Survey firms, farms and university groups need pictures of large areas from sites with no runway: a forest clearing, a quarry floor, a boat ramp. A multirotor lands there but covers too little ground. They will buy from our catalogue a fixed-wing surveillance drone that takes off and lands vertically, and then cruises on its wing.

One or two people bring it in an estate car, put it together by hand and change its battery in the field. They fly mostly with our stock camera, but also mount their own sensors. The camera must see level all round in flight, and its glass must be safe on rough ground at take-off and landing. The drone works outdoors and may be caught in a shower.

The stock camera is a two-axis unit, 64 mm across and 94 mm high, of 250 g. It is held from above by four M3 screws on a 26 mm square.

| Need | Target or limit |
|---|---|
| Yearly volume | 200 |
| Payload | 1.5 kg |
| Room for a payload | at least 100 × 130 × 80 mm |
| Shock in gusts and landings, full payload | 4 g |
| Flight time in cruise | 2 h |
| Cruise speed, for sharp pictures | 20 m/s at most |
| Take-off mass, full payload | 9.5 kg at most |
| Size ready to fly, rotors included | 2,400 × 1,300 × 450 mm at most |
| Taken apart, each piece fits | 1,350 × 1,150 × 350 mm |
| Joining and battery change | by hand, no tools |
| Camera view in flight | level, all round |
| Air temperature | −10 to 55 °C |

# The design

### Two hours decide that a wing carries it

I plan on 8.5 kg at take-off: 7.0 kg of aircraft and 1.5 kg of payload. Hovering takes about 1.4 kW (65 A at 21.6 V), so two hours on rotors alone would need 2.8 kWh. On a wing, with a lift-to-drag ratio of 12, drag is 7 N. At 20 m/s that is 139 W of thrust power, or about 230 W from the battery at 60% efficiency. With electronics I allow 260 W.

The wing spans 2,130 mm and has about 0.46 m². At 20 m/s it needs a lift coefficient of 83 / (245 × 0.46) = 0.74. If it stalls at 1.3, the slowest speed is 15 m/s, which leaves room for turns. The section is about 13% thick, enough for round spars and a servo.

The battery holds 21.6 V × 30 Ah = 648 Wh. Cruise takes 520 Wh and three minutes of hover 70 Wh. That leaves 9%.

### Four rotors, two of which tilt

Four fixed lift rotors with a fifth motor for cruise would be simplest. But that motor and its controller weigh about 260 g before a propeller, and four stopped rotors drag in cruise. Two tilt servos weigh 136 g, and only the rear pair stops. I therefore tilt the front pair, from 10° aft to 90° forward.

The rotors stand on two booms, 568 mm apart across and 654 mm fore and aft. With the full payload the centre of mass lies 90 mm behind the leading edge, so each front rotor lifts 24 N and each rear one 18 N. A 356 mm front propeller needs about 370 W of shaft power for that: 24^1.5 / √(2 × 1.225 × 0.0995) = 238 W for an ideal rotor, at 65% efficiency. Its motor gives 0.65 N m at 8,500 rpm, or 579 W, continuously. At 55 °C the thinner air raises the need to about 390 W.

The thrust line crosses the tilt axis, so thrust does not load the servo. Motor and propeller, 0.25 kg at about 50 mm, ask 0.12 N m when level, and 3 N of side wind on the propeller 0.25 N m. The servo gives 0.9 N m lasting and 2.7 at its peak. The harder load is gyroscopic: tilting at 400°/s at full speed makes a couple of about 0.0002 kg m² × 890/s × 7/s = 1.2 N m across the shaft, and with two blades it pulses up to twice that. A bracket on one side would bend the shaft's end with all of it. A bent aluminium U holds both ends of the shaft, 40 mm apart, and turns it into 60 N at each cheek.

The booms are 20 mm square carbon tubes with 1 mm walls. At 40 N of thrust, 40 × 276 = 11 N m reach the wing bolt nearest a rear motor. The weakest section is the leads' slot between the wing bolts, with at most 11,000 / 280 = 39 MPa. Spacers in the tube let its bolts be tightened without crushing it.

### A wing that comes off by hand

A one-piece wing does not fit the packing limit. Screwed joints need tools. The wing therefore parts just outside the booms. Two carbon spars, 12 and 10 mm, cross the joint in glued sleeves, and a sprung button catches a headed stud.

At the joint the sleeves stop and the spars stand alone. At 4 g the outer wing lifts 110 N at 0.34 m, or 37 N m. Shared between both spars, that makes about 300 MPa in the main one. I expect some 600 MPa from wrapped tube, but a load test must show it.

All four wing ribs are reamed in one jig, so any wing fits any centre section. The tail has the same latch and four steel pins, because with its fin on the aircraft is 391 mm high and would not pack. Nine-way plugs join the signals, and their sockets float by 0.4 mm to find them.

### A camera that hides for landing

A fixed camera low enough to see all round would need legs over 43 mm longer than the belly pads, in the wind and in the picture. I lower the camera 66 mm instead, on two 6 mm rods and a lead screw. Raised, its ball is 23 mm above the ground; lowered, its lens axis is 11 mm below the pads. The moving parts weigh about 3 N and the drive gives 14 N. Its worm holds without power. The carriage is held to the drive only by magnets, so a landing on the lowered ball pushes it back in.

The lift hangs on four M3 nuts, 100 × 124 mm apart, in a plywood tray. Any other payload takes its place there.

### Foam skin, and hard pieces where loads enter

Skins, wings and tail are moulded EPO foam. Laid-up carbon shells would be stiffer, but 200 sets a year means much handwork. Moulding asks for pockets that open toward the parting face, so the fuselage splits on its centre and the wings open downward. The foam is cored to 5 mm walls between ribs to save mass; film closes the wings underneath.

Ribs, the tail joint and the camera lift are sintered nylon, which needs no tools for shapes with many seats. Frames and trays are 3 mm laser-cut plywood, tabbed together. Tilt frames and rear motor mounts are milled 6061. Latch studs and buttons are turned.

Each control surface has its own servo and a 1:1 linkage. An aileron at 20° and 20 m/s needs about 245 × 0.021 × 0.05 × 0.2 = 0.05 N m, against 0.12 N m lasting.

### Power, leads and air

The battery sits mostly ahead of the wing, to balance the tail. It and its plug bear 150 A lasting and 300 A at the peak; all motors at their peaks draw 200 A. A board over the payload bay splits the current. Power leads run unbroken through the inner wings into the booms, and out to the controllers, which lie in the open air on the booms' inboard faces. The motor leads hang in a loop beside each tilt axis. Cooling air enters under the battery and leaves behind the radio.

### Building and servicing

The plywood frame is fitted out first and closed between the fuselage shells. Sleeves, inner wings and ribs follow, and the outer wings latch on. Each boom is wired on the bench, then bolted into its saddle, and the tail is pushed on. Lift, power board, battery, hatches and propellers come last. Motors unplug at their controllers, and the board lifts out through the top hatch.

### Check against the brief

- Volume, 200 a year: suited; no cost worked out.
- Payload, 1.5 kg: met in hover by the power above; flight to be tested.
- Payload room: met, 120 × 150 mm and 89 mm high under the tray's screw heads.
- 4 g: 15 N at each payload nut and 300 MPa in the spar; to be tested.
- Two hours: to be tested. The reserve is thin, and a long hover eats it. So may cold: the cells' capacity at −10 °C has to be had from their maker, and if it falls short, the battery must be warmed before flight or grow.
- Cruise at 20 m/s: to be tested, with the lift coefficient above.
- Take-off mass: met, 8.5 kg.
- Size: met, 2,130 × 1,151 × 391 mm with the blades fore and aft.
- Packing: met. The longest piece is the 1,200 mm spar, the centre section is 1,022 mm over its blades, and the tail packs 313 mm deep.
- No tools: met by three latches, magnets, a sprung bolt and a strap.
- All-round view: missed in part. The front propellers cross the level view between 25° and 43° each side of the nose. The tilt axes must rise by over 36 mm, which also lifts the blades above the pads; taller tilt frames, their leads and the trim under the higher thrust line have to be worked out.
- Temperature and showers: to be tested. A dam and a gutter lead water away under the top hatch. The battery hatch has neither dam nor seal in the model yet, and needs one to shield the main plug. How warm the battery gets in 55 °C air has to be worked out against its cells' limit.
- Glass on rough ground: not shown. Raised and looking level, the glass is 44 mm above flat ground, inside the belly. But a stone 23 mm high reaches the ball, and a lower one does as the pads give. Buyers must tell us how high their stones stand; the pads may have to be taller.

In cruise the front blades reach 36 mm below the pads, so a forced glide landing strikes them. The loss of one rotor in hover cannot be flown out. It hovers only to take off and land, mostly too low for a parachute to open in time. The autopilot is therefore set to stop the other three rotors as the aircraft tips over, and the manual tells people to stand farther off than it climbs upright. The rotor motors' supply has no fuse, because one that blew in hover would drop the aircraft; the battery's protection acts only on a short, so a blocked motor could burn its leads. I therefore buy controllers that cut off a blocked motor; a bench test must show that they do so before the leads burn.

### What holds up its release

The model that follows still has its tilt axes too low, and its battery hatch has no dam or seal. Both hold up its release, because the brief asks for the full circle and expects showers. So do the cut-offs in autopilot and controllers, until tests show that both work.

design.py (build123d, millimetres) builds the pieces and their assembly, and ends with product, the parts list, where each made piece names the folder of its shop programs. Its other words: bodies: what moves as one, the first standing still; joins: how the copies of a body hold; joints: a tree, each at 0 in the pose drawn; stops: copies that meet at the end of a range; loops: pins that close a linkage; couples: gears, screws, belts and cables; springs: their two ends; cables: drawn only; order: each copy with the way it comes from, and how far; show: about six seconds of the product at work; yearly: how many are made in a year; spec: the ratings, loads, sizes and flows of such a product; drives: what moves each axis; tools: tool points with their payload; balances: it walks, flies, swims or balances; tolerances: datums, sizes and fits that matter, by piece. Part 1 of 5:

FILE: design.py
"""Tilt-rotor VTOL surveillance drone. x runs along the left wing, y aft from the wing's leading edge, z up.

The foam is EPO bead foam, the belly pads are EVA. Pieces of the airframe are built about the aircraft's datum.
"""

import functools
import math

from build123d import *


SIDES = {"left": 1, "right": -1}
PLAY = 0.2  # round what is glued into foam, and between printed pieces

# Fuselage: y, half width, bottom, top, fullness of the section (2 is an ellipse)
NOSE_Y, NOSE_Z = -292, 86
BODY_ROWS = [(-270, 29, 59, 123, 2.1), (-230, 52, 42, 147, 2.2), (-170, 69, 30, 168, 2.4), (-90, 78, 22, 185, 2.7), (0, 80, 20, 194, 3.0),
             (130, 80, 21, 196, 3.2), (270, 75, 27, 181, 3.2), (400, 65, 46, 173, 3.1), (514, 55, 65, 160, 2.9), (620, 43, 85, 149, 2.6),
             (720, 29, 101, 142, 2.4), (760, 21, 108, 139, 2.3), (778, 10, 116, 134, 2.2)]
RING_FRONT, RING_BACK, RING_RIM = 508, 520, 1.5  # the tail joint
# Its rooms: y, half width, bottom, top, corner radius
BAY_FRONT = -204
ROOM_ROWS = [(BAY_FRONT, 47, 54, 142, 30), (-130, 61, 54, 163, 38), (-90, 64, 54, 168, 38), (-40, 66, 54, 168, 38), (50, 66, 54, 172, 42),
             (160, 66, 54, 172, 42), (219, 64, 54, 166, 40), (300, 60, 54, 156, 38), (400, 52, 64, 152, 34), (496, 36, 82, 143, 24)]
TAIL_ROOM_ROWS = [(540, 36, 82, 143, 24), (548, 36, 82, 143, 24), (566, 35, 87, 127, 18), (672, 22, 104, 127, 10)]
PEG, PEG_LONG = 8, 6  # pegs that key the shells
BODY_PEGS, TAIL_PEGS = [(-280, 87), (-12, 33), (37, 183), (346.5, 45), (358, 167)], [(686, 108), (758, 122)]
# The dense foam is cored out to an even wall, between ribs at the frames, shelves, spars and seats. Side view of each core
CORE_WALL = 5
BODY_CORES = [[(-272, 0), (-20, 0), (-20, 42), (38, 42), (38, 49), (46, 49), (46, 56), (-204, 56), (-204, 99), (-272, 99)],
              [(-272, 104), (-204, 104), (-204, 68), (49, 68), (49, 175), (28, 175), (28, 210), (-22, 210), (-22, 171), (-42, 171), (-42, 146), (-204, 123), (-272, 123)],
              [(60, 50), (212, 50), (212, 136), (60, 136)],
              [(80, 149), (145, 149), (145, 177), (80, 177)],
              [(165, 149), (212, 149), (212, 169), (165, 177)],
              [(223, 52), (245, 52), (245, 42), (295, 42), (295, 0), (339, 0), (339, 92), (223, 92)],
              [(223, 105), (341, 105), (341, 165), (301, 165), (301, 157), (283, 157), (223, 167)],
              [(354, 0), (464, 0), (464, 210), (441, 210), (441, 146), (367, 146), (367, 158), (354, 158)],
              [(376, 151), (431, 151), (431, 158), (376, 158)]]
TAIL_CORES = [[(549, 0), (676, 0), (676, 129), (566, 129), (566, 210), (549, 210)], [(708, 0), (749, 0), (749, 129), (708, 129)]]
FILLET_CORES = [[(8, 168), (20, 166), (49, 165), (49, 177), (37, 177), (37, 184), (20, 179), (8, 174)], [(80, 164.5), (145, 164.5), (145, 177), (80, 177)],
                [(165, 164.5), (212, 164.5), (212, 168), (165, 176)]]
DRAIN, DRAIN_YS = 4, (-24, 299, 358)  # at the low ends of the cores

# Hatches
BATTERY_HATCH = [(-224, 215), (-222, 130), (BAY_FRONT, 130), (-48, 152), (-48, 178), (-30, 178), (-28, 215)]  # y, z
AVIONICS_SEAT = 182
AVIONICS_HATCH = [(44, 215), (45, AVIONICS_SEAT), (166, AVIONICS_SEAT), (283, 163), (295, 163), (296, 215)]
# Plans, as half width and y. The hatch is wider over the power board, so that fingers reach round its plugs
AVIONICS_PLAN, OPENING_PLAN = [(66, 40), (66, 137), (51, 157), (51, 300)], [(59, 79), (59, 134), (44, 154), (44, 276)]
SPAR_BRIDGE, TONGUE_HALF = (149, 168), 40  # the rear spar crosses the opening; the battery hatch ends in a tongue
# The rear satellite receiver lies in a well in the deck, under a flush lid
LID_HALF, LID_YS, LID_SEAT, WELL_FLOOR = 25, (372, 435), 4, 5
# Rain that gets through the avionics hatch's seam runs aft outside a coaming, and leaves by a gutter in both flanks
COAMING_WIDE, COAMING_HIGH, GUTTER_Y = 2, 2.5, 290
STRIKER_HALF, STRIKER_FRONT, STRIKER_RAMP = 7, 285, (5.5, 8.5)
PAYLOAD_HATCH = [(43, 0), (43, 44), (240, 44), (240, 0)]
PAYLOAD_HALF, PAYLOAD_FRONT, PAYLOAD_BACK = 60, 61, 211  # the bay's mouth, 120 x 150
MAGNET, MAGNET_HIGH = 10, 3
EYE_TOP, EYE_PLAY, FINGER_HOLE, FINGER_Y = 32, 6, 22, 80  # of the payload hatch
MAGNETS = [(-213, 130, 1), (-39, 178, 1), (55, AVIONICS_SEAT, 1), (158, AVIONICS_SEAT, 1), (52, 44, -1), (230, 44, -1)]  # y, z, the side of the hatch
LATCH_Y, LATCH_Z, LATCH_SIZE, LATCH_HIGH, LATCH_THROW = 309, 170, 26, 9, 7
FINGER_RECESSES = [(68, -110, 131), (40, GUTTER_Y, 157)]  # x of the floor, y, z of the bottom; in the right shell
PAD_YS, PAD_TOP, PAD_LONG, PAD_WIDE, PAD_SOLE = (17, 268), 36, 42, 70, 7  # belly pads
# Cooling air comes in under the battery and leaves behind the radio; both ducts drain the fuselage too. Side view and half width
VENTS = [([(-140, 20), (-118, 20), (-98, 56), (-120, 56)], 12), ([(420, 40), (446, 40), (426, 74), (400, 74)], 14)]

# Wing: x, leading edge y and z, trailing edge y and z, thickness
CAMBER = 0.04  # share of the chord
EDGE = 3  # thickness of trailing edges
ROOT_X, BAND_IN, SEAM_X, BAND_OUT = 100, 266, 297, 317
WING_ROWS = [(ROOT_X, -3, 170, 262, 159, 34), (BAND_OUT, 3, 170, 251, 159, 32), (950, 31, 165, 198, 158, 21.5)]
TIP_ROW, TIP_CURVES = (1065, 200, 175, 240, 177, 8), (1, 2.8, 3, 2, 2, 2.4)  # and the power of the curve on which each size gets there
FILLET_ROWS = [(20, -26, 166, 292, 156, 46, 0.02), (62, -19, 168, 280, 157, 42, 0.026), (76, -9, 169, 268, 158, 37, 0.035),
               (88, -4, 170, 263, 159, 35, 0.038), (*WING_ROWS[0], CAMBER)]
# Spars: y, z, tube diameter, half length, x where the outer sleeve ends; each runs in a sleeve 2 larger
SPARS = {"main": (68, 172, 12, 600, 660), "rear": (155, 170, 10, 465, 465.2)}
SLEEVE_WALL, SPAR_PLAY = 1, 0.15  # the spars are ground that much under the bore of their sleeves
# All four ribs are reamed in one jig, so any wing fits any centre section; the sleeves are glued into them on two ground mandrels
SEAT_PLAY, SEAT_WALL, JIG_POSITION = 0.05, 1.6, 0.05
TIP_SPAR_FROM, TIP_SPAR_TO = SPARS["main"][3] + 0.5, 860  # it stops the through spar
DUCT_Y, DUCT_Z, DUCT_WIDE, DUCT_HIGH = 113, 170, 44, 14  # the wiring's way through the inner wing
SLACK = 7  # the power leads bow so far in it
LEAD_WAY = [(BAND_OUT - 2, 124, 171), (335, 124, 171), (380, 88, 168), (800, 88, 167), (950, 104, 165), (1010, 148, 166), (1057, 203, 174)]
LEAD_GROOVE, HOSE, HOSE_OVER = 5, 3, 3.5  # the static hose lies so far over the leads
PITOT_X, PITOT_D, PITOT_SEAT, PITOT_TUBE, PITOT_REACH = 767, 6, 14, 3.5, 16
NIPPLE, NIPPLE_LONG, NIPPLE_OFF = 2, 4, 1.7  # for the pitot and the static hose
SENSOR_X, SENSOR_Y, SENSOR_TOP, SENSOR_SIZE = 797, 96, 171, (22, 26, 9)
# The probes are too short for static holes. Each sensor takes its static pressure from a flush port in the rear fuselage's flank,
# through a coupling in the wing joint
STATIC_Y, STATIC_Z, STATIC_D, STATIC_LONG = 375, 108, 5, 7
COUPLING_Y, COUPLING_Z, COUPLING_TIP, COUPLING_BODY, COUPLING_SOCKET, COUPLING_LONG = 112, 183, 3, 4, 6, 9
LIGHT_AT, LIGHT_SIZE = (1060, 203, 174), (10, 24, 8)
FILM = 0.25  # the leading-edge guards
WING_GUARD = [(330, -20), (330, 82), (400, 82), (406, 31), (944, 53), (944, 0)]  # x, y
WING_GUARD_ROUNDS = [0, 32, 32, 14, 12, 0]
TAIL_GUARD = [(54, 590), (54, 629), (274, 666), (274, 630)]
FIN_GUARD = [(200, 590), (200, 630), (367, 699), (367, 660)]  # z, y
GUARD_ROUND, GUARD_UNDER, PITOT_CLEAR = 8, 4, 18
# The wing is cored out from below between ribs, which sit on the spars; roof, nose and film make a closed box. x from and to, y from and to
CORE_ROOF = 5
WING_CORES = {"inner": [(x, x + 75, 25, 220) for x in (105, 186)],
              "outer": [(322, 388, 31, 210), (393, 459, 33, 205), (470, 530, 35, 159), (535, 591, 37, 157), (599, 647, 39, 88), (652, 698, 41, 151),
                        (703, 758, 44, 148), (763, 781, 80, 145), (786, 808, 114, 144), (773, 808, 47, 78), (813, 854, 49, 142), (867, 938, 52, 140)]}
# White film closes the cores and channels. It is drawn flat, and follows the underside, which leaves that plane by under 1 toward the nose
COVER_THICK, COVER_ROUND, COVER_TOUCHES = 0.1, 3, 54
COVERS = {"inner": [(ROOT_X + 1, 20), (BAND_IN - 1, 20), (BAND_IN - 1, 225), (ROOT_X + 1, 225)],
          "outer": [(BAND_OUT + 1, 24), (943, 46), (943, 144), (648, 157), (648, 95), (597, 95), (597, 163), (476, 166), (476, 210), (BAND_OUT + 1, 217)]}

# Ribs at the band, and the latch of wings and tail
RIB_SKIN, RIB_WEB, RIB_HOLLOW_TO = 1.2, 1.5, 236
SADDLE_FRONT, SADDLE_BACK, SADDLE_WALL, SADDLE_BOTTOM = 38, 198, 2, 141
# A limiter in the rib and a spacer in the boom take each bolt's 1 N m, so that it clamps no nylon and doesn't crush the boom
BOLT_YS, BOLT_SEAT, SPACER_D = (46, 190), 164, 6
WASHER = (9, 4.3, 0.8)  # ISO 7089 M4
BUTTON_IN, BUTTON_Y, STUD_Z = 8.5, 92, 177  # from the seam
BUTTON_X = SEAM_X + BUTTON_IN
BUTTON_D, BARREL_D, BARREL_FLAT, SPIGOT_D = 7.5, 10, 4, 5
BUTTON_TOP, BARREL_TOP, BARREL_BOTTOM, BUTTON_TRAVEL = 20, 11.5, -8, 1.8  # from the stud's axis
STUD_HEX, STUD_COLLAR, STUD_NECK, STUD_HEAD, STUD_CONE, STUD_THREAD = 8, 2.5, 3.5, 6.5, 4.5, 6
STUD_REACH = BUTTON_IN + BARREL_FLAT + 0.5  # from the seam to the face of the head
# The studs' inserts are melted in from behind, against a shoulder that takes the pull; they are drawn without their knurl, at the size of their hole
INSERT_HOLE, INSERT_LONG, INSERT_SHOULDER = 5, 6, 1.5
KEEPER_DROP, KEEPER_THICK, KEEPER_PITCH, KEEPER_SCREW = 18.5, 1.5, 20, 9.5  # the plate under the button
KEEPER_Z = STUD_Z - KEEPER_DROP
SPRING_OUTER, SPRING_WIRE, SPRING_FREE = 8, 0.6, 17
SPRING_FITTED = KEEPER_DROP + BARREL_BOTTOM
# D-sub DE-9 pairs: flange to flange, flange to the ends of the solder cups, pitch of the screws. The socket floats on two bushes and finds its plug
PLUG_Y, PLUG_Z, PLUG_GAP, PLUG_CUPS, PLUG_PITCH = 124, 171, 6.6, 10.6, 25
PLUG_FLOAT, FLOAT_BUSH, SOCKET_SCREW = 0.4, 0.3, 6.5

# Tail joint
BORE_Z, BORE_WIDE, BORE_HIGH, BORE_ROUND, BORE_WALL = 112.5, 76, 66, 26, 1.6
COLLAR_FRONT, COLLAR_BACK, SPIGOT_PLAY = 470, 544, 0.3
TAIL_BUTTON_Y, TAIL_STUD_Z, SURROUND = RING_BACK - BUTTON_IN, 143, 14
TAIL_PLUG_Z = 100
# Steel pins at both ends of the spigot carry the tail; their seats and their holes in the ring are reamed in one jig: x and z
PIN, PIN_LONG, PIN_SEAT, PIN_HOLE, NOSE_PIN, SEAM_PIN = 4, 16, 4.02, 4.15, (26, TAIL_PLUG_Z), (15, 140.5)

# Tailplane and fin
TAIL_Z, TAIL_ROOT_X, TAIL_TE = 128, 46, 758
TAIL_ROWS = [(TAIL_ROOT_X, 605, TAIL_Z, TAIL_TE, TAIL_Z, 20), (278, 648, TAIL_Z, TAIL_TE, TAIL_Z, 14.4)]
TAIL_TIP_ROWS = [TAIL_ROWS[-1], (285, 650, TAIL_Z, TAIL_TE, TAIL_Z, 13.5), (291, 655, TAIL_Z, TAIL_TE, TAIL_Z, 12),
                 (295, 662, TAIL_Z, TAIL_TE - 1, TAIL_Z, 9), (297, 671, TAIL_Z, TAIL_TE - 2, TAIL_Z, 7)]
TAIL_FILLET_ROWS = [(12, 586, TAIL_Z - 1, TAIL_TE + 8, TAIL_Z - 1, 28), (30, 596, TAIL_Z, TAIL_TE + 3, TAIL_Z, 23), (39, 602, TAIL_Z, TAIL_TE + 1, TAIL_Z, 21), TAIL_ROWS[0]]
FIN_FOOT = 134
# z, leading and trailing edge y, thickness
FIN_ROOT_ROWS = [(156, 572, 777, 24), (165, 586, 777, 23), (176, 597, 778, 22), (188, 604, 778, 22), (200, 609, 778, 21)]
FIN_ROWS = [FIN_ROOT_ROWS[-1], (368, 682, 785, 12.8)]
FIN_TIP_ROWS = [FIN_ROWS[-1], (376, 687, 785, 12), (383, 696, 785, 11), (388, 708, 785, 9), (391, 722, 784, 7)]
TAIL_SPAR, TAIL_SPAR_Y, TAIL_SPAR_HALF = 6, 686, 260
FIN_SPAR_Y, FIN_SPAR_BOTTOM, FIN_SPAR_TOP = 700, 110, 340
TAIL_LEAD_Y = 658
CLIP_Y, CLIP_LONG, CLIP_X, CLIP_TOP = 622, 22, 10, 160
CAP_FRONT, CAP_BACK, CAP_ZS, CAP_THICK = 744, 770, (141, 153), 3

# Control surfaces
HINGE_SHARE, AILERON_FROM, AILERON_TO, AILERON_HORN = 0.75, 480, 900, 640
ELEVATOR_Y, ELEVATOR_TO, ELEVATOR_HORN = 712, 276, 105
RUDDER_FROM, RUDDER_TO, RUDDER_HORN = (724, 149), (737, 362), 220  # y, z
HINGE_GAP, END_GAP, NOSE_BEVEL, SPAR_BEVEL = 1.6, 1.2, 20, 8
HINGE_D, HINGE_LONG = 3, 15
SERVO_AHEAD, SERVO_SUNK, ARM = 48, 3, 16  # the servo's axis from the hinge; both arms of the parallelogram
SERVO_LONG, SERVO_THICK, SERVO_NOSE, SERVO_DEEP, SERVO_TOP = 29, 13, 6.5, 26, 5
ROD_D, ROD_OFFSET, ROD_BEND, ROD_LEG, ARM_THICK = 1.5, 4, 2.5, 8.5, 2
ROD_HOLE = 1.55  # drilled in horn and arm; it leaves a surface 0.4 degrees of play
HORN_DIMPLE = (10, 12, 4.5)  # in the rudder's left side, over its horn: diameter, from the hinge, floor from the chord
HORN_FOOT = (30, 20, 7)  # wide, long, from the hinge: a stalled servo presses the foam with under 0.2 MPa

# Booms and rotors
BOOM_X, BOOM_Z, BOOM, BOOM_WALL = 284, 142, 20, 1
TILT_Y, REAR_Y = -188, 466
MOUNT_WIDE, MOUNT_SLOT, MOUNT_ROOF = 25, 20.2, 3
FRAME_FRONT, FRAME_STEP, FRAME_BACK, FRAME_WIDE, FRAME_BOLTS = 12, 35, 90, 36, (42, 83)  # aft of the tilt axis
REAR_FRONT, REAR_END, REAR_PAD, REAR_WELL, REAR_BOLTS = -82, -21, 38, 32, (-72, -34)  # aft of the rear motor's axis
BOOM_FRONT, BOOM_BACK = TILT_Y + FRAME_STEP, REAR_Y + REAR_END
# The mounts are bedded on jointing compound, and bolted through spacers that keep the boom from crushing
MOUNT_HOLE, MOUNT_SPACER, SMALL_WASHER = 3.2, 5, (7, 3.2, 0.5)  # ISO 7089 M3
LEAD_CLIP_X, LEAD_CLIP_Y, LEAD_CLIP_SIZE, CLIP_PLATE = 16.5, 59, (8, 12), 1.5  # inboard and aft of the tilt axis
TILT_CASE, TILT_LONG, TILT_HIGH, TILT_DISCS, DISC_D, DISC_CIRCLE = 31, 40, 20, 38, 20, 14
CASE_SCREW_Y, CASE_SCREW_Z = 25, 5.5
# A shoulder screw in each end of the shaft centres the bracket. A dowel clocks it in an open slot, so it lifts off for a change of motor
TILT_SHAFT, TILT_PILOT, PILOT_SHOULDER, TILT_DOWEL, DOWEL_SLOT = 8, 4, 6, 2, 2.2
BRACKET_THICK, BRACKET_BEND, BRACKET_TOP, BRACKET_LONG, BRACKET_EYE = 2, 2, 23, 34, 13
MOTOR_CIRCLE, SHAFT_CLEAR, HUB_SCREWS, HUB_SCREW_TURN = 25, 9, 12, 30
# bell diameter, its top, the propeller's seat, base diameter and height, stator diameter and height
MOTORS = {"front": (41, 42, 53, 36, 6, 35, 20), "rear": (50, 24, 26, 44, 5, 41, 12)}
PROPELLERS = {"front": (178, 203, 32), "rear": (190.5, 140, 36)}  # radius, pitch, widest chord
HUB_BASE, HUB_CAP, HUB_WIDE, HUB_BOSS, BLADE_PIVOT = 4, 2.5, 18, (9, 19), 16
# Each blade turns on a steel bush that is clamped between hub and cap; a light wave washer takes up the end play and lets it swing straight
BLADE_ROOT, BLADE_BUSH, WAVE_STRIP, WAVE_FREE = 5, 6, 0.15, 1
WAVE_WASHER = (12, 6.4, 0.7)  # drawn as a plain ring of its fitted height
HUB_GAP = BLADE_ROOT + WAVE_WASHER[2]
ROTORS = {"left front": (26, -1), "right front": (-4, 1), "left rear": (34, 1), "right rear": (140, -1)}  # azimuth; 1 turns anticlockwise
ESC_YS, ESC_SIZE = (-20, 320), (11, 64, 24)
MOTOR_PLUG, MOTOR_PLUG_OUT = (8.5, 14, 20), 6  # MR60, in the controller's end
POWER_LEAD, BATTERY_LEAD, PHASE_PITCH = 3.5, 6.5, 3.7  # 14 AWG and 8 AWG silicone wire
EXIT_SLOT, EXIT_YS, SLOT_ROUND = (15, 22), (25, 247), 3  # the leads' ways out of the boom
RISER_SLOT, RISER_Y, RISER_PITCH = (12, 26), 104, 4  # the leads rise unbroken into the rib, and plug in at the power board
TRIM_WALL, TRIM_LIP = 0.6, 1  # rubber trim keeps them off the carbon's edge
WRAP_YS, WRAP_LONG = (-83, 371), 25  # round the phase leads
ESC_SLEEVE_YS, ESC_SLEEVE_LONG = (10, 290), 38  # round the controllers

# Frames and equipment
PLY, PLY_SEAT, TAB, TAB_X = 3, 4, 20, 26
HOSE_HOLE = (48, 150)  # x and z of the static hoses in the rear frame
FRAME_YS = {"main": 53, "rear": 216, "aft": 345}  # their front faces
FLOOR_Z, TRAY_Z, RADIO_TRAY_Z = 61, 141, 97  # their undersides
# Six pouch cells of 200 x 87 x 10, with tabs and protection board at their front. The pack brings the centre of mass
# to y = 83 with the camera and y = 90 with the full payload, 11 and 8% of the chord ahead of the neutral point
BATTERY_SIZE, BATTERY_Y, BATTERY_ROUND = (90, 216, 64), -77, 4
BATTERY_TILT = 20  # it goes in tail first, and is then laid down
STRAP_WIDE, STRAP_THICK = 20, 1.5
GUIDE_LONG, GUIDE_HIGH, GUIDE_PLAY = 12, 16, 0.3  # foam beside the battery
LEDGE_X, LEDGE_HIGH = 43, 5  # and under its floor
RAIL_WIDE, RAIL_HIGH = 80, 6  # the stops ahead of it and behind it
BATTERY_FRONT, BATTERY_BACK = BATTERY_Y - BATTERY_SIZE[1] / 2, BATTERY_Y + BATTERY_SIZE[1] / 2
MAIN_SOCKET, MAIN_PLUG_LONG = (15, 16, 28), 26  # QS8, on the battery's top
MAIN_PLUG_Y, MAIN_PLUG_Z = BATTERY_FRONT + 22, FLOOR_Z + PLY + BATTERY_SIZE[2] + MAIN_SOCKET[0] / 2
BOARD_Y, BOARD_SIZE, BOARD_ROUND, BOARD_HOLES, BOARD_POST = DUCT_Y, (84, 64, 1.6), 3, (74, 54), 8
BOARD_Z = TRAY_Z + PLY + BOARD_POST
BATTERY_PADS, BATTERY_HOLE = ((2, 89), (23, 89)), 5.2  # plus first
XT60_X, XT60_SIZE, XT60_HOLE, XT60_PLUG_HIGH = 36.5, (8.1, 15.5, 8), 4.5, 16
POWER_PINS = (14.6, 7.4)  # the minus and the plus contact of each XT60, from the middle of the board
SOCKET_XS, SOCKET_Y = (-16, 0, 18), 140.5  # to the radio, the servo regulator and the autopilot
PILOT_Y, PILOT_SIZE, PILOT_PAD = 190, (54, 39, 18), 3
RADIO_AT, RADIO_SIZE = (-17, 270), (46, 70, 18)
REGULATOR_AT, REGULATOR_SIZE = (28, 308), (25, 43, 10)
SWITCH_AT, SWITCH_D, SWITCH_LONG = (-75, 262, 116), 12, 16  # in the right flank
GNSS_SIZE, GNSS_ATS = (40, 40, 12), ((0, BAY_FRONT - 22, 104), (0, 410, 151))
ANTENNA_AT, STRUT_X, STRUT_Y, STRUT_ZS, STRUT_WIDE = (104, 480, 120), 54, 486, (78, 132), 22
COAX_Y, COAX_Z = 462, 124
# SMA bulkhead socket, 1/4-36: its own nut holds it in the strut, and the antenna's barrel seats in its recess
SMA_THREAD, SMA_LONG, SMA_PANEL, SMA_ENGAGED = 6.35, 10, 3, 4.5
SMA_RECESS, SMA_BARREL, SMA_NUT, SMA_WASHER = (4.6, 1.9), 4.55, (8, 1.6), (10, 0.4)
SMA_SEAT, ANTENNA_TOP = SMA_RECESS[1] - SMA_LONG, SMA_ENGAGED - SMA_LONG

# Payload mount: four M3 tee nuts in the avionics tray, 100 x 124, whose barrels stand out as pilots. Any payload to 1.5 kg
# that passes the bay's mouth is screwed to them from below; the camera with its lift, 390 g, is one such payload
PAYLOAD_PITCH, TEE_NUT = (100, 124), (11, 0.8, 4.2, 4)  # flange and barrel: diameter and height of each

# Camera lift: for take-off and landing the ball lies inside the belly line; in flight its windows hang below the pads.
# The carriage lies on the nut's shoe, held by two pairs of magnets: if the aircraft lands on the ball, they let go at under 30 N and it slides in
GIMBAL_Y, GIMBAL_TOP, GIMBAL_D, GIMBAL_HIGH, GIMBAL_HOLES = 136, 117, 64, 94, 26
BALL_Z = GIMBAL_TOP - GIMBAL_HIGH + GIMBAL_D / 2
# Four hollow balls of 0.9 N/mm carry its 265 g at 18 Hz, a fifth of the rotors' speed
BUFFER_PITCH, BUFFER_D, BUFFER_HIGH, BUFFER_NECK, HANGER_THICK = 54, 14, 10, 7, 1.5
LIFT_Y, LIFT_STROKE, LIFT_PLATE, LIFT_WALL = 180, 66, 4, 2.5
GUIDE_ROD, GUIDE_BORE, GUIDE_PITCH, GUIDE_Y = 6, 6.1, 88, 160  # the rods stand midway between ball and screw, so that neither cocks the carriage
LEAD_SCREW, LIFT_LEAD, LIFT_RPM, LIFT_NUT = 4, 2, 300, (10, 8, 8)
GEARBOX, GEARBOX_HOLES, LIFT_MOTOR_LONG = (12, 20, 10), 12, 24
CARRIAGE_SIZE, CARRIAGE_RIM = (76, 76), 14
SHOE_SIZE, SHOE_MAGNET, SHOE_MAGNET_X = (28, 11, 12), (5, 2), 9.5
CARRIAGE_Z, LIFT_TOP = GIMBAL_TOP - BUFFER_HIGH - LIFT_PLATE, TRAY_Z - LIFT_PLATE
BEARING_Z, SHOE_TOP = CARRIAGE_Z + LIFT_PLATE, CARRIAGE_Z + CARRIAGE_RIM - LIFT_PLATE
LIFT_BOTTOM, LIFT_NUT_Z = BEARING_Z - LIFT_STROKE, SHOE_TOP - (SHOE_SIZE[2] + LIFT_NUT[2]) / 2
SPINDLE_END = LIFT_NUT_Z - LIFT_STROKE - 1
SHOE_OVERRUN, SHOE_STOP_THICK = 0.5, 3  # so far past the carriage's lower stop a ledge stalls the drive, and keeps the nut on its screw
SHOE_STOP_Z = SHOE_TOP - SHOE_SIZE[2] - LIFT_STROKE - SHOE_OVERRUN


# ---------------------------------------------------------------- the skin

def blend(rows, at):
    """The row at that place, on straight lines between the given rows."""
    low, high = next(((a, b) for a, b in zip(rows, rows[1:]) if at <= b[0]), rows[-2:])
    share = (at - low[0]) / (high[0] - low[0])
    return tuple(a + (b - a) * share for a, b in zip(low, high))


def fair(rows, at):
    """The row at that place, on smooth curves through the given rows that never overshoot them."""
    rates = [[(v - u) / (b[0] - a[0]) for u, v in zip(a, b)] for a, b in zip(rows, rows[1:])]
    slopes = [rates[0], *([2 * p * q / (p + q) if p * q > 0 else 0 for p, q in zip(a, b)] for a, b in zip(rates, rates[1:])), rates[-1]]
    k = next((k for k in range(len(rates)) if at <= rows[k + 1][0]), len(rates) - 1)
    h = rows[k + 1][0] - rows[k][0]
    t = (at - rows[k][0]) / h
    return tuple((1 + 2 * t) * (1 - t) ** 2 * a + t * (1 - t) ** 2 * h * p + t * t * (3 - 2 * t) * b + t * t * (t - 1) * h * q
                 for a, b, p, q in zip(rows[k], rows[k + 1], slopes[k], slopes[k + 1]))


def body_row(y):
    """The fuselage's row at y; the rows close in a round nose."""
    rows = [(0, 0, NOSE_Z, NOSE_Z, 2), *((math.sqrt(row[0] - NOSE_Y), *row[1:]) for row in BODY_ROWS)]
    return (y, *fair(rows, math.sqrt(y - NOSE_Y))[1:])


def tip_rows():
    """The raked tip leaves the straight panel along its lines, and curves aft and up to the last row."""
    first = WING_ROWS[-1]
    straight = blend(WING_ROWS, TIP_ROW[0])
    shares = [k / 12 for k in range(13)]
    return [tuple(a + (b - a) * s + (c - b) * s ** power for a, b, c, power in zip(first, straight, TIP_ROW, TIP_CURVES)) for s in shares]


def body_section(y):
    """The left half of the fuselage's section."""
    _, half, bottom, top, n = body_row(y)
    middle, high = (top + bottom) / 2, (top - bottom) / 2
    turns = [math.pi * (k / 12 - 0.5) for k in range(13)]
    reach = [(abs(math.cos(t)) ** n + abs(math.sin(t)) ** n) ** (-1 / n) for t in turns]
    points = [Vector(half * r * math.cos(t), y, middle + high * r * math.sin(t)) for t, r in zip(turns, reach)]
    side = Edge.make_spline(points, [Vector(way * half * math.pi / 12, 0, 0) for way in (1, -1)], parameters=list(range(13)), scale=False)
    return Face(Wire([side, Edge.make_line(points[-1], points[0])]))


def lining_section(y, wall=CORE_WALL):
    """The fuselage's whole section, inside its wall."""
    _, half, bottom, top, n = body_row(y)
    side, floor, roof = (wall * math.hypot(1, b - a) for a, b in zip(body_row(y - 0.5)[1:4], body_row(y + 0.5)[1:4]))
    middle, high = (top - roof + bottom + floor) / 2, (top - roof - bottom - floor) / 2
    turns = [math.pi * (k / 12 - 1) for k in range(24)]
    reach = [(abs(math.cos(t)) ** n + abs(math.sin(t)) ** n) ** (-1 / n) for t in turns]
    points = [Vector((half - side) * r * math.cos(t), y, middle + high * r * math.sin(t)) for t, r in zip(turns, reach)]
    return Face(Wire([Edge.make_spline(points, periodic=True, parameters=list(range(25)))]))


def aerofoil(front, front_z, back, back_z, depth, camber=0.0, grown=0.0, edge=EDGE):
    """A NACA four-digit section with a blunt trailing edge, in the XY plane; grown moves it outward."""
    chord = back - front

    def point(turn):
        u = (1 - math.cos(turn)) / 2
        half = 5 * depth * (0.2969 * math.sqrt(u) - 0.126 * u - 0.3516 * u ** 2 + 0.2843 * u ** 3 - 0.1036 * u ** 4) + edge / 2 * u
        arch = camber * chord * (1 - ((u - 0.4) / (0.4 if u < 0.4 else 0.6)) ** 2)
        return Vector(front + chord * u, front_z + (back_z - front_z) * u + arch + math.copysign(half, turn))

    turns = [math.pi * (1 - k / 12) for k in range(25)]
    turns = [t * (1 - 0.3 * (t / math.pi) ** 2 * (1 - abs(t) / math.pi) ** 0.5) for t in turns]
    along = [(point(max(t - 0.01, -math.pi)) - point(min(t + 0.01, math.pi))).normalized() for t in turns]
    points = [point(t) + Vector(a.Y, -a.X) * grown for t, a in zip(turns, along)]
    skin = Edge.make_spline(points, parameters=list(range(25)))
    return Face(Wire([skin, Edge.make_line(points[-1], points[0])]))


def wing_section(row, camber=CAMBER, grown=0.0):
    return Plane.YZ.offset(row[0]) * aerofoil(*row[1:6], row[6] if len(row) > 6 else camber, grown)


def fin_section(row, grown=0.0):
    return Plane((0, 0, row[0]), (0, 1, 0), (0, 0, 1)) * aerofoil(row[1], 0, row[2], 0, row[3], 0, grown)


def wing_between(inner, outer, grown=0.0):
    """The straight part of the left wing between two stations."""
    with BuildPart() as panel:
        loft([wing_section(blend(WING_ROWS, x), grown=grown) for x in (inner, outer)], ruled=True)
    return panel.part


@functools.cache
def fuselage_skin():
    """The left half of the fuselage, with the fillet that leads into the wing."""
    stations = [NOSE_Y + d for d in (0.3, 1.2, 3, 6, 11, 18, 28, 42, 60, 84, 112, 146, 184)] + list(range(-64, RING_FRONT + 1, 44))
    with BuildPart() as skin:
        loft([body_section(y) for y in stations])
        loft([wing_section(row) for row in FILLET_ROWS])
    return skin.part


@functools.cache
def lining():
    """The room inside the wall of fuselage and tail cone."""
    with BuildPart() as inside:
        loft([lining_section(y) for y in (-276, -266, -252, -232, -208, -180, -146, *range(-108, 774, 43))])
    return inside.part


@functools.cache
def tail_skin():
    with BuildPart() as skin:
        loft([body_section(y) for y in (RING_BACK, 555, 590, 625, 660, 690, 715, 736, 752, 764, 772, BODY_ROWS[-1][0])])
        loft([wing_section(row, 0) for row in TAIL_FILLET_ROWS])
    return skin.part


@functools.cache
def outer_wing_skin():
    with BuildPart() as skin:
        add(wing_between(BAND_OUT, WING_ROWS[-1][0]))
        loft([wing_section(row) for row in tip_rows()])
    return skin.part


@functools.cache
def tailplane_skin():
    with BuildPart() as skin:
        loft([wing_section(row, 0) for row in TAIL_ROWS], ruled=True)
        loft([wing_section(row, 0) for row in TAIL_TIP_ROWS])
    return skin.part


@functools.cache
def fin_skin():
    with BuildPart() as skin:
        extrude(fin_section(FIN_ROOT_ROWS[0]), FIN_ROOT_ROWS[0][0] - FIN_FOOT, dir=(0, 0, -1))
        for rows in (FIN_ROOT_ROWS, FIN_ROWS, FIN_TIP_ROWS):
            loft([fin_section(row) for row in rows])
    return skin.part


# ---------------------------------------------------------------- features that recur

ON_FLOOR = (Align.CENTER, Align.CENTER, Align.MIN)


def block(x0, x1, y0, y1, z0, z1):
    return Solid.make_box(x1 - x0, y1 - y0, z1 - z0, Plane((x0, y0, z0)))


def room_for(size, at, play=PLAY):
    """The pocket for a box of that size about that middle."""
    return block(*(middle + way * (side / 2 + play) for side, middle in zip(size, at) for way in (-1, 1)))


def rod(diameter, start, end):
    way = Vector(end) - Vector(start)
    return Solid.make_cylinder(diameter / 2, way.length, Plane(start, z_dir=way))


def across(profile, x0, x1):
    """A side view (y, z) drawn out from x0 to x1."""
    with BuildPart() as prism:
        with BuildSketch(Plane.YZ.offset(x0)):
            Polygon(*profile, align=None)
        extrude(amount=x1 - x0, dir=(1, 0, 0))
    return prism.part


def channel(plane, width, length):
    """A groove with a round roof about the plane's normal; it opens toward the plane's -y."""
    with BuildPart() as groove:
        with BuildSketch(plane):
            Circle(width / 2)
            Rectangle(width, 30, align=(Align.CENTER, Align.MAX))
        extrude(amount=length)
    return groove.part


def span_channel(x0, x1, y, z, diameter):
    return channel(Plane((x0, y, z), (0, 1, 0), (1, 0, 0)), diameter + PLAY, x1 - x0)


def station(y):
    """A cross-section's plane: x to the left, z up, looking aft."""
    return Plane.XZ.offset(-y)


def room(rows):
    with BuildPart() as hollow:
        for y, half, bottom, top, radius in rows:
            with BuildSketch(station(y)):
                with Locations((0, (bottom + top) / 2)):
                    RectangleRounded(2 * half, top - bottom, radius)
        loft(ruled=True)
    return hollow.part


def core(profile, x0=-1, x1=90):
    """A hollow of that side view, out to the fuselage's wall."""
    with BuildPart() as hollow:
        add(lining())
        add(across(profile, x0, x1), mode=Mode.INTERSECT)
    return hollow.part


def plan(edge, grown=0.0):
    """A symmetric outline from its half widths along y."""
    with BuildSketch() as outline:
        Polygon(*edge, *[(-x, y) for x, y in reversed(edge)], align=None)
        if grown:
            offset(amount=grown)
    return outline.sketch


def upright(outline, z0, z1):
    return Solid.extrude(Pos(0, 0, z0) * outline.face(), (0, 0, z1 - z0))


def joint_tube(front, back, grown):
    """The tail joint's bore, grown or shrunk all round."""
    with BuildPart() as tube:
        with BuildSketch(station(back)):
            with Locations((0, BORE_Z)):
                RectangleRounded(BORE_WIDE + 2 * grown, BORE_HIGH + 2 * grown, BORE_ROUND + grown)
        extrude(amount=back - front)
    return tube.part


def frame_outline(name, grown=0.0):
    _, half, bottom, top, radius = blend(ROOM_ROWS, FRAME_YS[name])
    seat = PLY_SEAT + grown
    with BuildSketch() as outline:
        with Locations((0, round((bottom + top) / 2))):
            RectangleRounded(2 * (round(half) + seat), round(top - bottom) + 2 * seat, round(radius) + seat)
    return outline.sketch


# Plan of each shelf: its underside, and its half widths along y
SHELVES = {"floor": (FLOOR_Z, [(BAY_FRONT, 44), (-130, 54), (FRAME_YS["main"], 56)]),
           "tray": (TRAY_Z, [(FRAME_YS["main"] + PLY, 68), (FRAME_YS["rear"], 65)]),
           "radio tray": (RADIO_TRAY_Z, [(FRAME_YS["rear"] + PLY, 68), (FRAME_YS["aft"], 60)])}


def shelf_outline(name, grown=0.0):
    return plan([(half + grown, y) for y, half in SHELVES[name][1]])


def magnet_seats(in_hatch):
    return [rod(MAGNET + PLAY, (0, y, z - side * way), (0, y, z + side * way * MAGNET_HIGH)) for y, z, side in MAGNETS for way in [1 if in_hatch else -1]]


def pegs(places, play=0.0):
    return [rod(PEG + play, (-PEG_LONG - 5 * play, y, z), (1, y, z)) for y, z in places]


def drilled(holes):
    """holes: start, direction, diameter, depth."""
    return [rod(diameter, at - along, at + along * depth) for at, along, diameter, depth in holes]


def moulding(body, pockets, holes=()):
    """A foam piece: its outer body, less what the mould's core forms, less the holes that are drilled."""
    with BuildPart() as piece:
        add(body)
        add(pockets, mode=Mode.SUBTRACT)
        if holes:
            add(drilled(holes), mode=Mode.SUBTRACT)
    return piece.part


def mirrored(shape, side=-1):
    return shape.mirror(Plane.YZ) if side < 0 else shape


# ---------------------------------------------------------------- fuselage

def lands():
    """Foam that is left standing: a guide beside each end of the battery, a ledge under its floor, and a back for each finger recess."""
    x, top = BATTERY_SIZE[0] / 2 + GUIDE_PLAY, FLOOR_Z + PLY + GUIDE_HIGH
    return [*(block(x, 90, y, y + GUIDE_LONG, FLOOR_Z + 1, top) for y in (BATTERY_FRONT + GUIDE_LONG, BATTERY_BACK - 2 * GUIDE_LONG)),
            block(LEDGE_X, 90, BAY_FRONT - 1, FRAME_YS["main"], FLOOR_Z - LEDGE_HIGH, FLOOR_Z + 1),
            *(block(floor - CORE_WALL - 1, 90, middle - 15, middle + 15, bottom - CORE_WALL, bottom + 20) for floor, middle, bottom in FINGER_RECESSES)]


def receiver_well():
    """The lid's seat, the receiver's room, and a hole ahead of it for its plug and for a finger."""
    (wide, long, high), (_, y, z), (front, back) = GNSS_SIZE, GNSS_ATS[1], LID_YS
    return [block(-1, LID_HALF + PLAY, front - PLAY, back + PLAY, z + high + PLAY, 200), block(-1, wide / 2 + 1, front + LID_SEAT, back - LID_SEAT, z, 200),
            block(-1, wide / 2 + 1, front + LID_SEAT, y - long / 2, z - WELL_FLOOR - 1, z + 1)]


def duct():
    """The wiring's way into the wing; its floor falls toward the tray."""
    floor, roof = DUCT_Z - DUCT_HIGH / 2 + 1, DUCT_Z + DUCT_HIGH / 2
    with BuildPart() as way:
        with BuildSketch(station(DUCT_Y)):
            Polygon((-1, 149), (56, 149), (73, floor), (ROOT_X + 4, floor), (ROOT_X + 4, roof), (-1, roof), align=None)
        extrude(amount=DUCT_WIDE / 2, both=True)
    return way.part


@functools.cache
def fuselage_pockets():
    """All that opens toward the centre seam."""
    floor_top, battery_half, kept = FLOOR_Z + PLY, BATTERY_SIZE[0] / 2 + 1.5, lands()
    under_well = block(-90, 90, LID_YS[0] - WELL_FLOOR, LID_YS[1] + CORE_WALL, GNSS_ATS[1][2] - WELL_FLOOR, 200)
    pockets = [room(ROOM_ROWS) - [*kept, under_well], joint_tube(COLLAR_FRONT - PLAY, RING_FRONT + 1, BORE_WALL + PLAY)]
    pockets += [across(BATTERY_HATCH, -1, TONGUE_HALF), across([*BATTERY_HATCH[:4], (BATTERY_HATCH[3][0], 215)], -1, 90)]
    pockets += [block(-1, battery_half, BAY_FRONT, -50, floor_top, 160) - kept, block(-1, LEDGE_X, BAY_FRONT, FRAME_YS["main"] - 7, FLOOR_Z - LEDGE_HIGH - 1, FLOOR_Z + 1)]
    pockets += [block(-1, battery_half + 1, BATTERY_Y - STRAP_WIDE / 2 - 2, BATTERY_Y + STRAP_WIDE / 2 + 2, FLOOR_Z - LEDGE_HIGH - 1, floor_top)]  # for the strap
    pockets += [across(PAYLOAD_HATCH, -1, 90), block(-1, PAYLOAD_HALF, PAYLOAD_FRONT, PAYLOAD_BACK, 30, 95)]
    pockets += [across(AVIONICS_HATCH, -1, 90) & upright(plan(AVIONICS_PLAN), 150, 220), *(upright(plan(OPENING_PLAN), TRAY_Z + PLY + 5, 200) - block(-90, 90, *SPAR_BRIDGE, 0, 210)).solids()]
    pockets += [rod(DRAIN, (-1, GUTTER_Y, AVIONICS_HATCH[3][1] + 0.5), (90, GUTTER_Y, AVIONICS_HATCH[3][1] + 0.5)), *(across(profile, -1, half) for profile, half in VENTS)]
    pockets += [*(core(profile) - kept for profile in BODY_CORES), *(across(profile, -1, ROOT_X - CORE_ROOF) for profile in FILLET_CORES)]
    pockets += [*(rod(DRAIN, (0, y, 10), (0, y, 52)) for y in DRAIN_YS), rod(STATIC_D + PLAY, (-1, STATIC_Y, STATIC_Z), (90, STATIC_Y, STATIC_Z))]
    pockets += [Solid.extrude(station(y + PLY + PLAY / 2) * frame_outline(name, PLAY).face(), (0, -PLY - PLAY, 0)) for name, y in FRAME_YS.items()]
    pockets += [Solid.extrude(Pos(0, 0, z - PLAY / 2) * shelf_outline(name, PLAY).face(), (0, 0, PLY + PLAY)) for name, (z, _) in SHELVES.items()]
    pockets += [rod(d + 2 * SLEEVE_WALL + PLAY, (-1, y, z), (ROOT_X + 4, y, z)) for y, z, d, *_ in SPARS.values()]
    rear_y, rear_z, rear_d, *_ = SPARS["rear"]
    pockets += [block(-1, OPENING_PLAN[-1][0] + 4, SPAR_BRIDGE[0] - 1, rear_y, rear_z - rear_d / 2 - 0.5, rear_z + rear_d / 2 + 0.5)]  # the opening lays that sleeve's front bare
    pockets += [duct(), rod(SURROUND + 2 * PLAY, (0, TAIL_BUTTON_Y, TAIL_STUD_Z), (0, TAIL_BUTTON_Y, 170))]
    pockets += [block(-1, PAD_WIDE / 2 + PLAY, y - PAD_LONG / 2 - PLAY, y + PAD_LONG / 2 + PLAY, 0, PAD_TOP) for y in PAD_YS]
    pockets += [block(-1, LATCH_SIZE / 2 + PLAY, LATCH_Y - LATCH_SIZE / 2 - 2, LATCH_Y + LATCH_SIZE / 2 + PLAY, LATCH_Z, 200)]
    return pockets + receiver_well() + magnet_seats(False)


def fuselage_shell(side):
    """Outer body and pockets of a shell, as the left one lies. The left has the pegs and the antenna's seat;
    the right has the switch, and the recesses by which the hatches are lifted."""
    if side < 0:
        x, y, z = SWITCH_AT
        with BuildPart() as body:
            add(fuselage_skin())
            add([block(floor, 90, middle - 10, middle + 10, bottom, 200) for floor, middle, bottom in FINGER_RECESSES], mode=Mode.SUBTRACT)
        return body.part, fuselage_pockets() + [mirrored(peg) for peg in pegs(BODY_PEGS, PLAY)] + [rod(SWITCH_D + PLAY, (-1, y, z), (4 - x, y, z))]
    with BuildPart() as body:
        add(fuselage_skin())
        add(pegs(BODY_PEGS))
        add(block(STRUT_X, 70, STRUT_Y - STRUT_WIDE / 2 - 0.5, STRUT_Y + STRUT_WIDE / 2 + 0.5, STRUT_ZS[0] - 4, STRUT_ZS[1] + 4), mode=Mode.SUBTRACT)
    return body.part, fuselage_pockets() + [rod(7, (-1, COAX_Y, COAX_Z), (64, COAX_Y, COAX_Z))]


def make_left_fuselage_shell():
    return moulding(*fuselage_shell(1))


def make_right_fuselage_shell():
    return mirrored(moulding(*fuselage_shell(-1)))


def slice_of_skin(profile, half):
    with BuildPart() as left:
        add(fuselage_skin())
        add(across(profile, -1, half), mode=Mode.INTERSECT)
    with BuildPart() as whole:
        add(left.part)
        mirror(about=Plane.YZ)
    return whole.part


def eased(profile):
    """A hatch's side view, with a gap at its front and rear faces."""
    middle = sum(y for y, _ in profile) / len(profile)
    return [(y + math.copysign(0.6, middle - y) * (k in (0, 1, len(profile) - 2, len(profile) - 1)), z) for k, (y, z) in enumerate(profile)]


def battery_hatch():
    with BuildPart() as body:
        add(slice_of_skin(eased(BATTERY_HATCH), 90))
        add([mirrored(block(TONGUE_HALF - 0.5, 90, BATTERY_HATCH[3][0], 0, 160, 215), side) for side in SIDES.values()], mode=Mode.SUBTRACT)
        add(block(-BATTERY_SIZE[0] / 2 - 1, BATTERY_SIZE[0] / 2 + 1, BAY_FRONT + 0.5, BAY_FRONT + 9, 122, 136))  # the lip that centres it
    front, (back, tongue) = BAY_FRONT + 9, BATTERY_HATCH[4]
    return body.part, [core([(front, 120), (back + 1, 120), (back + 1, tongue), (back - CORE_WALL, tongue), (back - CORE_WALL, 210), (front, 210)], -90), *magnet_seats(True)[:2]]


def make_battery_hatch():
    return moulding(*battery_hatch())


def over_seat(low, high):
    """A layer over the avionics hatch's seat."""
    seat = AVIONICS_HATCH[1:-1]
    return across([*[(y, z + low) for y, z in seat], *[(y, z + high) for y, z in reversed(seat)]], -90, 90)


def avionics_hatch():
    """It clears the coaming, and rests on a pad at each magnet and at the striker."""
    with BuildPart() as body:
        add(slice_of_skin(eased(AVIONICS_HATCH), 90))
        add(upright(plan(AVIONICS_PLAN, -0.5), 150, 220), mode=Mode.INTERSECT)
        add(block(-STRIKER_HALF - 0.1, STRIKER_HALF + 0.1, STRIKER_FRONT - 0.1, LATCH_Y, 150, 200), mode=Mode.SUBTRACT)
    front, back = OPENING_PLAN[0][1], OPENING_PLAN[-1][1]
    pads = [block(-30, 30, *ys, 150, 200) for ys in ((40, front - 5), SPAR_BRIDGE, (back + 5, 300))]
    cores = [core([(y0, 160), (y1, 160), (y1, 210), (y0, 210)], -34, 34) for y0, y1 in ((front, SPAR_BRIDGE[0] - 1), (SPAR_BRIDGE[1] + 1, back))]
    return body.part, [over_seat(-1, COAMING_HIGH + 0.1) - pads, *cores, *magnet_seats(True)[2:4]]


def make_avionics_hatch():
    return moulding(*avionics_hatch())


def make_hatch_coaming():
    """A dam round both openings under the avionics hatch."""
    with BuildPart() as coaming:
        with BuildSketch(Plane.XY.offset(150)):
            add(plan(OPENING_PLAN, 0.5 + COAMING_WIDE))
            add(plan(OPENING_PLAN, 0.5), mode=Mode.SUBTRACT)
        extrude(amount=50)
        add(over_seat(0, COAMING_HIGH), mode=Mode.INTERSECT)
    return coaming.part


def make_hatch_striker():
    """Its ramp pushes the bolt back as the hatch shuts, and the bolt then lies on it."""
    (back, bottom), top, (long, high) = eased(AVIONICS_HATCH)[4], LATCH_Z + 3, STRIKER_RAMP
    with BuildPart() as striker:
        add(across([(STRIKER_FRONT, bottom), (back - long, bottom), (back, bottom + high), (back, top), (STRIKER_FRONT, top)], -STRIKER_HALF, STRIKER_HALF))
    return striker.part

def payload_hatch():
    """The belly cover: hollow for the camera's carriage, with an eye for the ball and a finger hole to pull it off by."""
    top, middle, long = PAYLOAD_HATCH[1][1], (PAYLOAD_FRONT + PAYLOAD_BACK) / 2, PAYLOAD_BACK - PAYLOAD_FRONT
    with BuildPart() as body:
        add(slice_of_skin(eased(PAYLOAD_HATCH), 90))
        with BuildSketch(Plane.XY.offset(top)):
            with Locations((0, middle)):
                RectangleRounded(2 * PAYLOAD_HALF - 1, long - 1, 8)
        extrude(amount=6, taper=5)
        with BuildSketch(Plane.XY.offset(EYE_TOP)):
            for y, diameter in ((GIMBAL_Y, GIMBAL_D + 2 * EYE_PLAY), (FINGER_Y, FINGER_HOLE)):
                with Locations((0, y)):
                    Circle(diameter / 2)
        extrude(amount=-20, taper=-5, mode=Mode.SUBTRACT)
    with BuildPart() as hollow:
        with BuildSketch(Plane.XY.offset(20)):
            with Locations((0, middle)):
                RectangleRounded(2 * (PAYLOAD_HALF - CORE_WALL - 1), long - 2 * (CORE_WALL + 1), 4)
        extrude(amount=32, taper=-2)
        add(lining(), mode=Mode.INTERSECT)
    return body.part, [hollow.part, *magnet_seats(True)[4:]]


def make_payload_hatch():
    return moulding(*payload_hatch())


def make_receiver_lid():
    """It is stuck to its seat by a ring of tape, which keeps the rain out, and is prised up at a notch."""
    (front, back), seat = LID_YS, GNSS_ATS[1][2] + GNSS_SIZE[2] + PLAY
    with BuildPart() as body:
        add(slice_of_skin([(front, seat), (back, seat), (back, 200), (front, 200)], LID_HALF))
        add(block(-LID_HALF - 1, 1.5 - LID_HALF, front + 10, front + 22, seat - 1, 200), mode=Mode.SUBTRACT)
    return body.part


def belly_pad():
    """A landing bumper, with two hollows that let it give."""
    with BuildPart() as pad:
        with BuildSketch(Plane.XY.offset(PAD_TOP)):
            RectangleRounded(PAD_WIDE, PAD_LONG, 8)
        extrude(amount=-PAD_TOP, taper=2)
        fillet(pad.edges().group_by(Axis.Z)[0], 3)
    with BuildPart() as hollows:
        with BuildSketch(Plane.XY.offset(PAD_TOP + 1)):
            with GridLocations((PAD_WIDE - CORE_WALL) / 2, 0, 2, 1):
                RectangleRounded((PAD_WIDE - 3 * CORE_WALL) / 2, PAD_LONG - 2 * CORE_WALL, 4)
        extrude(amount=PAD_SOLE - PAD_TOP - 1, taper=2)
    return pad.part, list(hollows.solids())


def make_belly_pad():
    return moulding(*belly_pad())


@functools.cache
def tail_pockets():
    """All that opens toward the tail cone's centre seam."""
    fin_seat = Solid.extrude(Pos(0, 0, FIN_FOOT - FIN_ROOT_ROWS[0][0]) * fin_section(FIN_ROOT_ROWS[0], PLAY), (0, 0, 30))
    return [room(TAIL_ROOM_ROWS), *(core(profile) for profile in TAIL_CORES), joint_tube(RING_BACK - 1, COLLAR_BACK + PLAY, BORE_WALL + PLAY), fin_seat,
            rod(TAIL_SPAR + PLAY, (-1, TAIL_SPAR_Y, TAIL_Z), (TAIL_ROOT_X + 4, TAIL_SPAR_Y, TAIL_Z)),
            rod(TAIL_SPAR + PLAY, (0, FIN_SPAR_Y, FIN_SPAR_BOTTOM), (0, FIN_SPAR_Y, FIN_FOOT + 1)),
            rod(7, (-1, TAIL_LEAD_Y, TAIL_Z - SERVO_SUNK), (TAIL_ROOT_X + 4, TAIL_LEAD_Y, TAIL_Z - SERVO_SUNK)),
            block(-1, 7, TAIL_LEAD_Y - 12, TAIL_LEAD_Y + 6, 120, FIN_FOOT + 1)]


def tail_shell(side):
    if side < 0:
        return tail_skin(), tail_pockets() + [mirrored(peg) for peg in pegs(TAIL_PEGS, PLAY)]
    with BuildPart() as body:
        add(tail_skin())
        add(pegs(TAIL_PEGS))
    return body.part, tail_pockets() + [block(-1, CLIP_X + 3 + PLAY, CLIP_Y - CLIP_LONG / 2 - PLAY, CLIP_Y + CLIP_LONG / 2 + PLAY, FIN_FOOT, 170)]


def make_left_tail_shell():
    return moulding(*tail_shell(1))


def make_right_tail_shell():
    return mirrored(moulding(*tail_shell(-1)))


# ---------------------------------------------------------------- wings and tail surfaces

def camber_point(x, share):
    _, front, front_z, back, back_z, _ = blend(WING_ROWS, x)
    arch = CAMBER * (back - front) * (1 - ((share - 0.4) / (0.4 if share < 0.4 else 0.6)) ** 2)
    return Vector(x, front + (back - front) * share, front_z + (back_z - front_z) * share + arch)


def hinge_frame(start, end, share, aft):
    """At the horn on the hinge line: x along the hinge, y aft, z away from the linkage."""
    along = (end - start).normalized()
    return Plane(start + (end - start) * share, along, along.cross(aft))


def control(kind):
    """A left or upright control surface: its frame, its two ends along the hinge, and where its hinges sit."""
    if kind == "aileron":
        start, end = (camber_point(x, HINGE_SHARE) for x in (AILERON_FROM, AILERON_TO))
        share, aft, count = (AILERON_HORN - AILERON_FROM) / (AILERON_TO - AILERON_FROM), camber_point(AILERON_HORN, HINGE_SHARE) - camber_point(AILERON_HORN, 0.5), 3
    elif kind == "elevator":
        start, end = (Vector(x, ELEVATOR_Y, TAIL_Z) for x in (TAIL_ROOT_X + END_GAP, ELEVATOR_TO))
        share, aft, count = (ELEVATOR_HORN - start.X) / (end.X - start.X), Vector(0, 1, 0), 2
    else:
        start, end = Vector(0, *RUDDER_FROM), Vector(0, *RUDDER_TO)
        share, aft, count = (RUDDER_HORN - start.Z) / (end.Z - start.Z), Vector(0, 1, 0), 2
    length = (end - start).length
    first, last = -share * length, (1 - share) * length
    frame = hinge_frame(start, end, share, aft)
    return frame, first, last, [first + 28 + k * (length - 56) / (count - 1) for k in range(count)]


def hinge_cut(kind):
    """The room that a control surface takes out of its wing: the upper and the lower half."""
    frame, first, last, _ = control(kind)
    lean = HINGE_GAP + 30 * math.tan(math.radians(SPAR_BEVEL))
    first -= END_GAP + (kind == "elevator")
    return [frame * across([(-HINGE_GAP, 0), (100, 0), (100, 30 * way), (-lean, 30 * way)], first, last + END_GAP) for way in (1, -1)]


def hinge_holes(kind, way):
    """Drilled for the hinge points: way is 1 into the control surface, -1 into the wing."""
    frame, _, _, places = control(kind)
    start = 0 if way > 0 else HINGE_GAP
    return [(frame.from_local_coords((x, -start, 0)), frame.y_dir * way, HINGE_D, HINGE_LONG + 1 - start) for x in places]


def servo_pocket(kind):
    """Seats for a servo's case and ears, and a well for its arm."""
    back, roof = -SERVO_AHEAD + SERVO_NOSE, SERVO_THICK / 2 - SERVO_SUNK
    with BuildPart() as pocket:
        add(block(-SERVO_TOP - SERVO_DEEP - 10, -SERVO_TOP, back - SERVO_LONG - PLAY, back + PLAY, -30, roof))
        add(block(-SERVO_TOP - 7.5, -SERVO_TOP - 4.5, back - SERVO_LONG - 5.5, back + 5.5, -30, roof))
        add(block(-SERVO_TOP - 1, 7, -SERVO_AHEAD - 11, -SERVO_AHEAD + 11, -30, roof))
    return control(kind)[0] * pocket.part


def control_surface(kind, skin):
    """Outer body, with its nose bevelled both ways, and the seat for the horn."""
    frame, first, last, _ = control(kind)
    lean, land = 30 * math.tan(math.radians(NOSE_BEVEL)), HINGE_D / 2 + 0.2
    with BuildPart() as body:
        add(skin)
        add(frame * across([(0, land), (0, -land), (lean, -30), (100, -30), (100, 30), (lean, 30)], first, last), mode=Mode.INTERSECT)
    wide, long, start = HORN_FOOT
    return body.part, [frame * block(-wide / 2 - PLAY, wide / 2 + PLAY, start - PLAY, start + long + PLAY, -30, -1)]


def lead_groove(points, width=LEAD_GROOVE):
    """A groove in the underside for leads that run through these points."""
    grooves = []
    for a, b in zip(map(Vector, points), map(Vector, points[1:])):
        way = (b - a).normalized()
        plane = Plane(a - way, Vector(0, 0, 1).cross(way), way)
        grooves.append(plane * block(-width / 2, width / 2, -30, 2, 0, (b - a).length + 2))
    return grooves


def wing_cores(name):
    """Pockets in the underside, under a roof of even thickness."""
    pockets = []
    for x0, x1, y0, y1 in WING_CORES[name]:
        with BuildPart() as pocket:
            with BuildSketch(Plane.XY.offset(157)):
                with Locations(((x0 + x1) / 2, (y0 + y1) / 2)):
                    RectangleRounded(x1 - x0, y1 - y0, 6)
            extrude(amount=40, taper=2)
            add(Pos(0, 0, -CORE_ROOF) * wing_between(x0 - 1, x1 + 1), mode=Mode.INTERSECT)
        pockets.append(pocket.part)
    return pockets


def inner_wing():
    spars = [span_channel(ROOT_X - 4, BAND_IN + 4, y, z, d + 2 * SLEEVE_WALL) for y, z, d, *_ in SPARS.values()]
    leads = block(ROOT_X - 4, BAND_IN + 4, DUCT_Y - DUCT_WIDE / 2 - SLACK, DUCT_Y + DUCT_WIDE / 2 + SLACK, 140, COUPLING_Z - 1)
    return wing_between(ROOT_X, BAND_IN), [*spars, leads, *wing_cores("inner")]


def make_left_inner_wing():
    return moulding(*inner_wing())


def make_right_inner_wing():
    return mirrored(make_left_inner_wing())


PITOT_AT = camber_point(PITOT_X, 0)
PITOT_HOLE = (PITOT_AT, Vector(0, 1, 0), PITOT_D, PITOT_SEAT + 4)


def outer_wing():
    upper, lower = hinge_cut("aileron")
    with BuildPart() as body:
        add(outer_wing_skin())
        add(upper, mode=Mode.SUBTRACT)
        add(room_for((LIGHT_SIZE[0] + 2, LIGHT_SIZE[1] + 2 * PLAY, 60), Vector(LIGHT_AT) + (1, 0, 0), 0), mode=Mode.SUBTRACT)
    wide, long, _ = SENSOR_SIZE
    pockets = [lower, servo_pocket("aileron"), *lead_groove(LEAD_WAY), *lead_groove([(AILERON_HORN - 39, 88, 170), (AILERON_HORN - 39, 122, 170)], 9)]
    pockets += [span_channel(BAND_OUT - 4, end, y, z, d + 2 * SLEEVE_WALL) for y, z, d, _, end in SPARS.values()]
    pockets += [span_channel(TIP_SPAR_FROM, TIP_SPAR_TO + 1, *SPARS["main"][:3])]
    pockets += [block(SENSOR_X - wide / 2 - NIPPLE_LONG - 2, SENSOR_X + wide / 2 + PLAY, SENSOR_Y - long / 2 - PLAY, SENSOR_Y + long / 2 + PLAY, 140, SENSOR_TOP)]
    pockets += [block(PITOT_X - 3, PITOT_X + 3, PITOT_AT.Y + PITOT_SEAT, SENSOR_Y, 140, PITOT_AT.Z + 4)]  # for the pitot hose
    (groove_x, groove_y, groove_z), port_z = LEAD_WAY[2], SENSOR_TOP - SENSOR_SIZE[2] + 2
    static_way = [(BAND_OUT - 2, BAND_OUT + 10, COUPLING_Y, COUPLING_Z), (groove_x - 20, PITOT_X - 50, groove_y, groove_z + HOSE_OVER), (PITOT_X - 20, PITOT_X, SENSOR_Y + NIPPLE_OFF, port_z)]
    pockets += [block(x0, x1, y - LEAD_GROOVE / 2, y + LEAD_GROOVE / 2, 140, z + 2) for x0, x1, y, z in static_way]
    return body.part, pockets + wing_cores("outer"), [*hinge_holes("aileron", -1), PITOT_HOLE]


@functools.cache
def make_left_outer_wing():
    return moulding(*outer_wing())


def make_right_outer_wing():
    return mirrored(make_left_outer_wing())


def aileron():
    return *control_surface("aileron", wing_between(AILERON_FROM - 20, AILERON_TO + 20)), hinge_holes("aileron", 1)


def make_left_aileron():
    return moulding(*aileron())


def make_right_aileron():
    return mirrored(make_left_aileron())
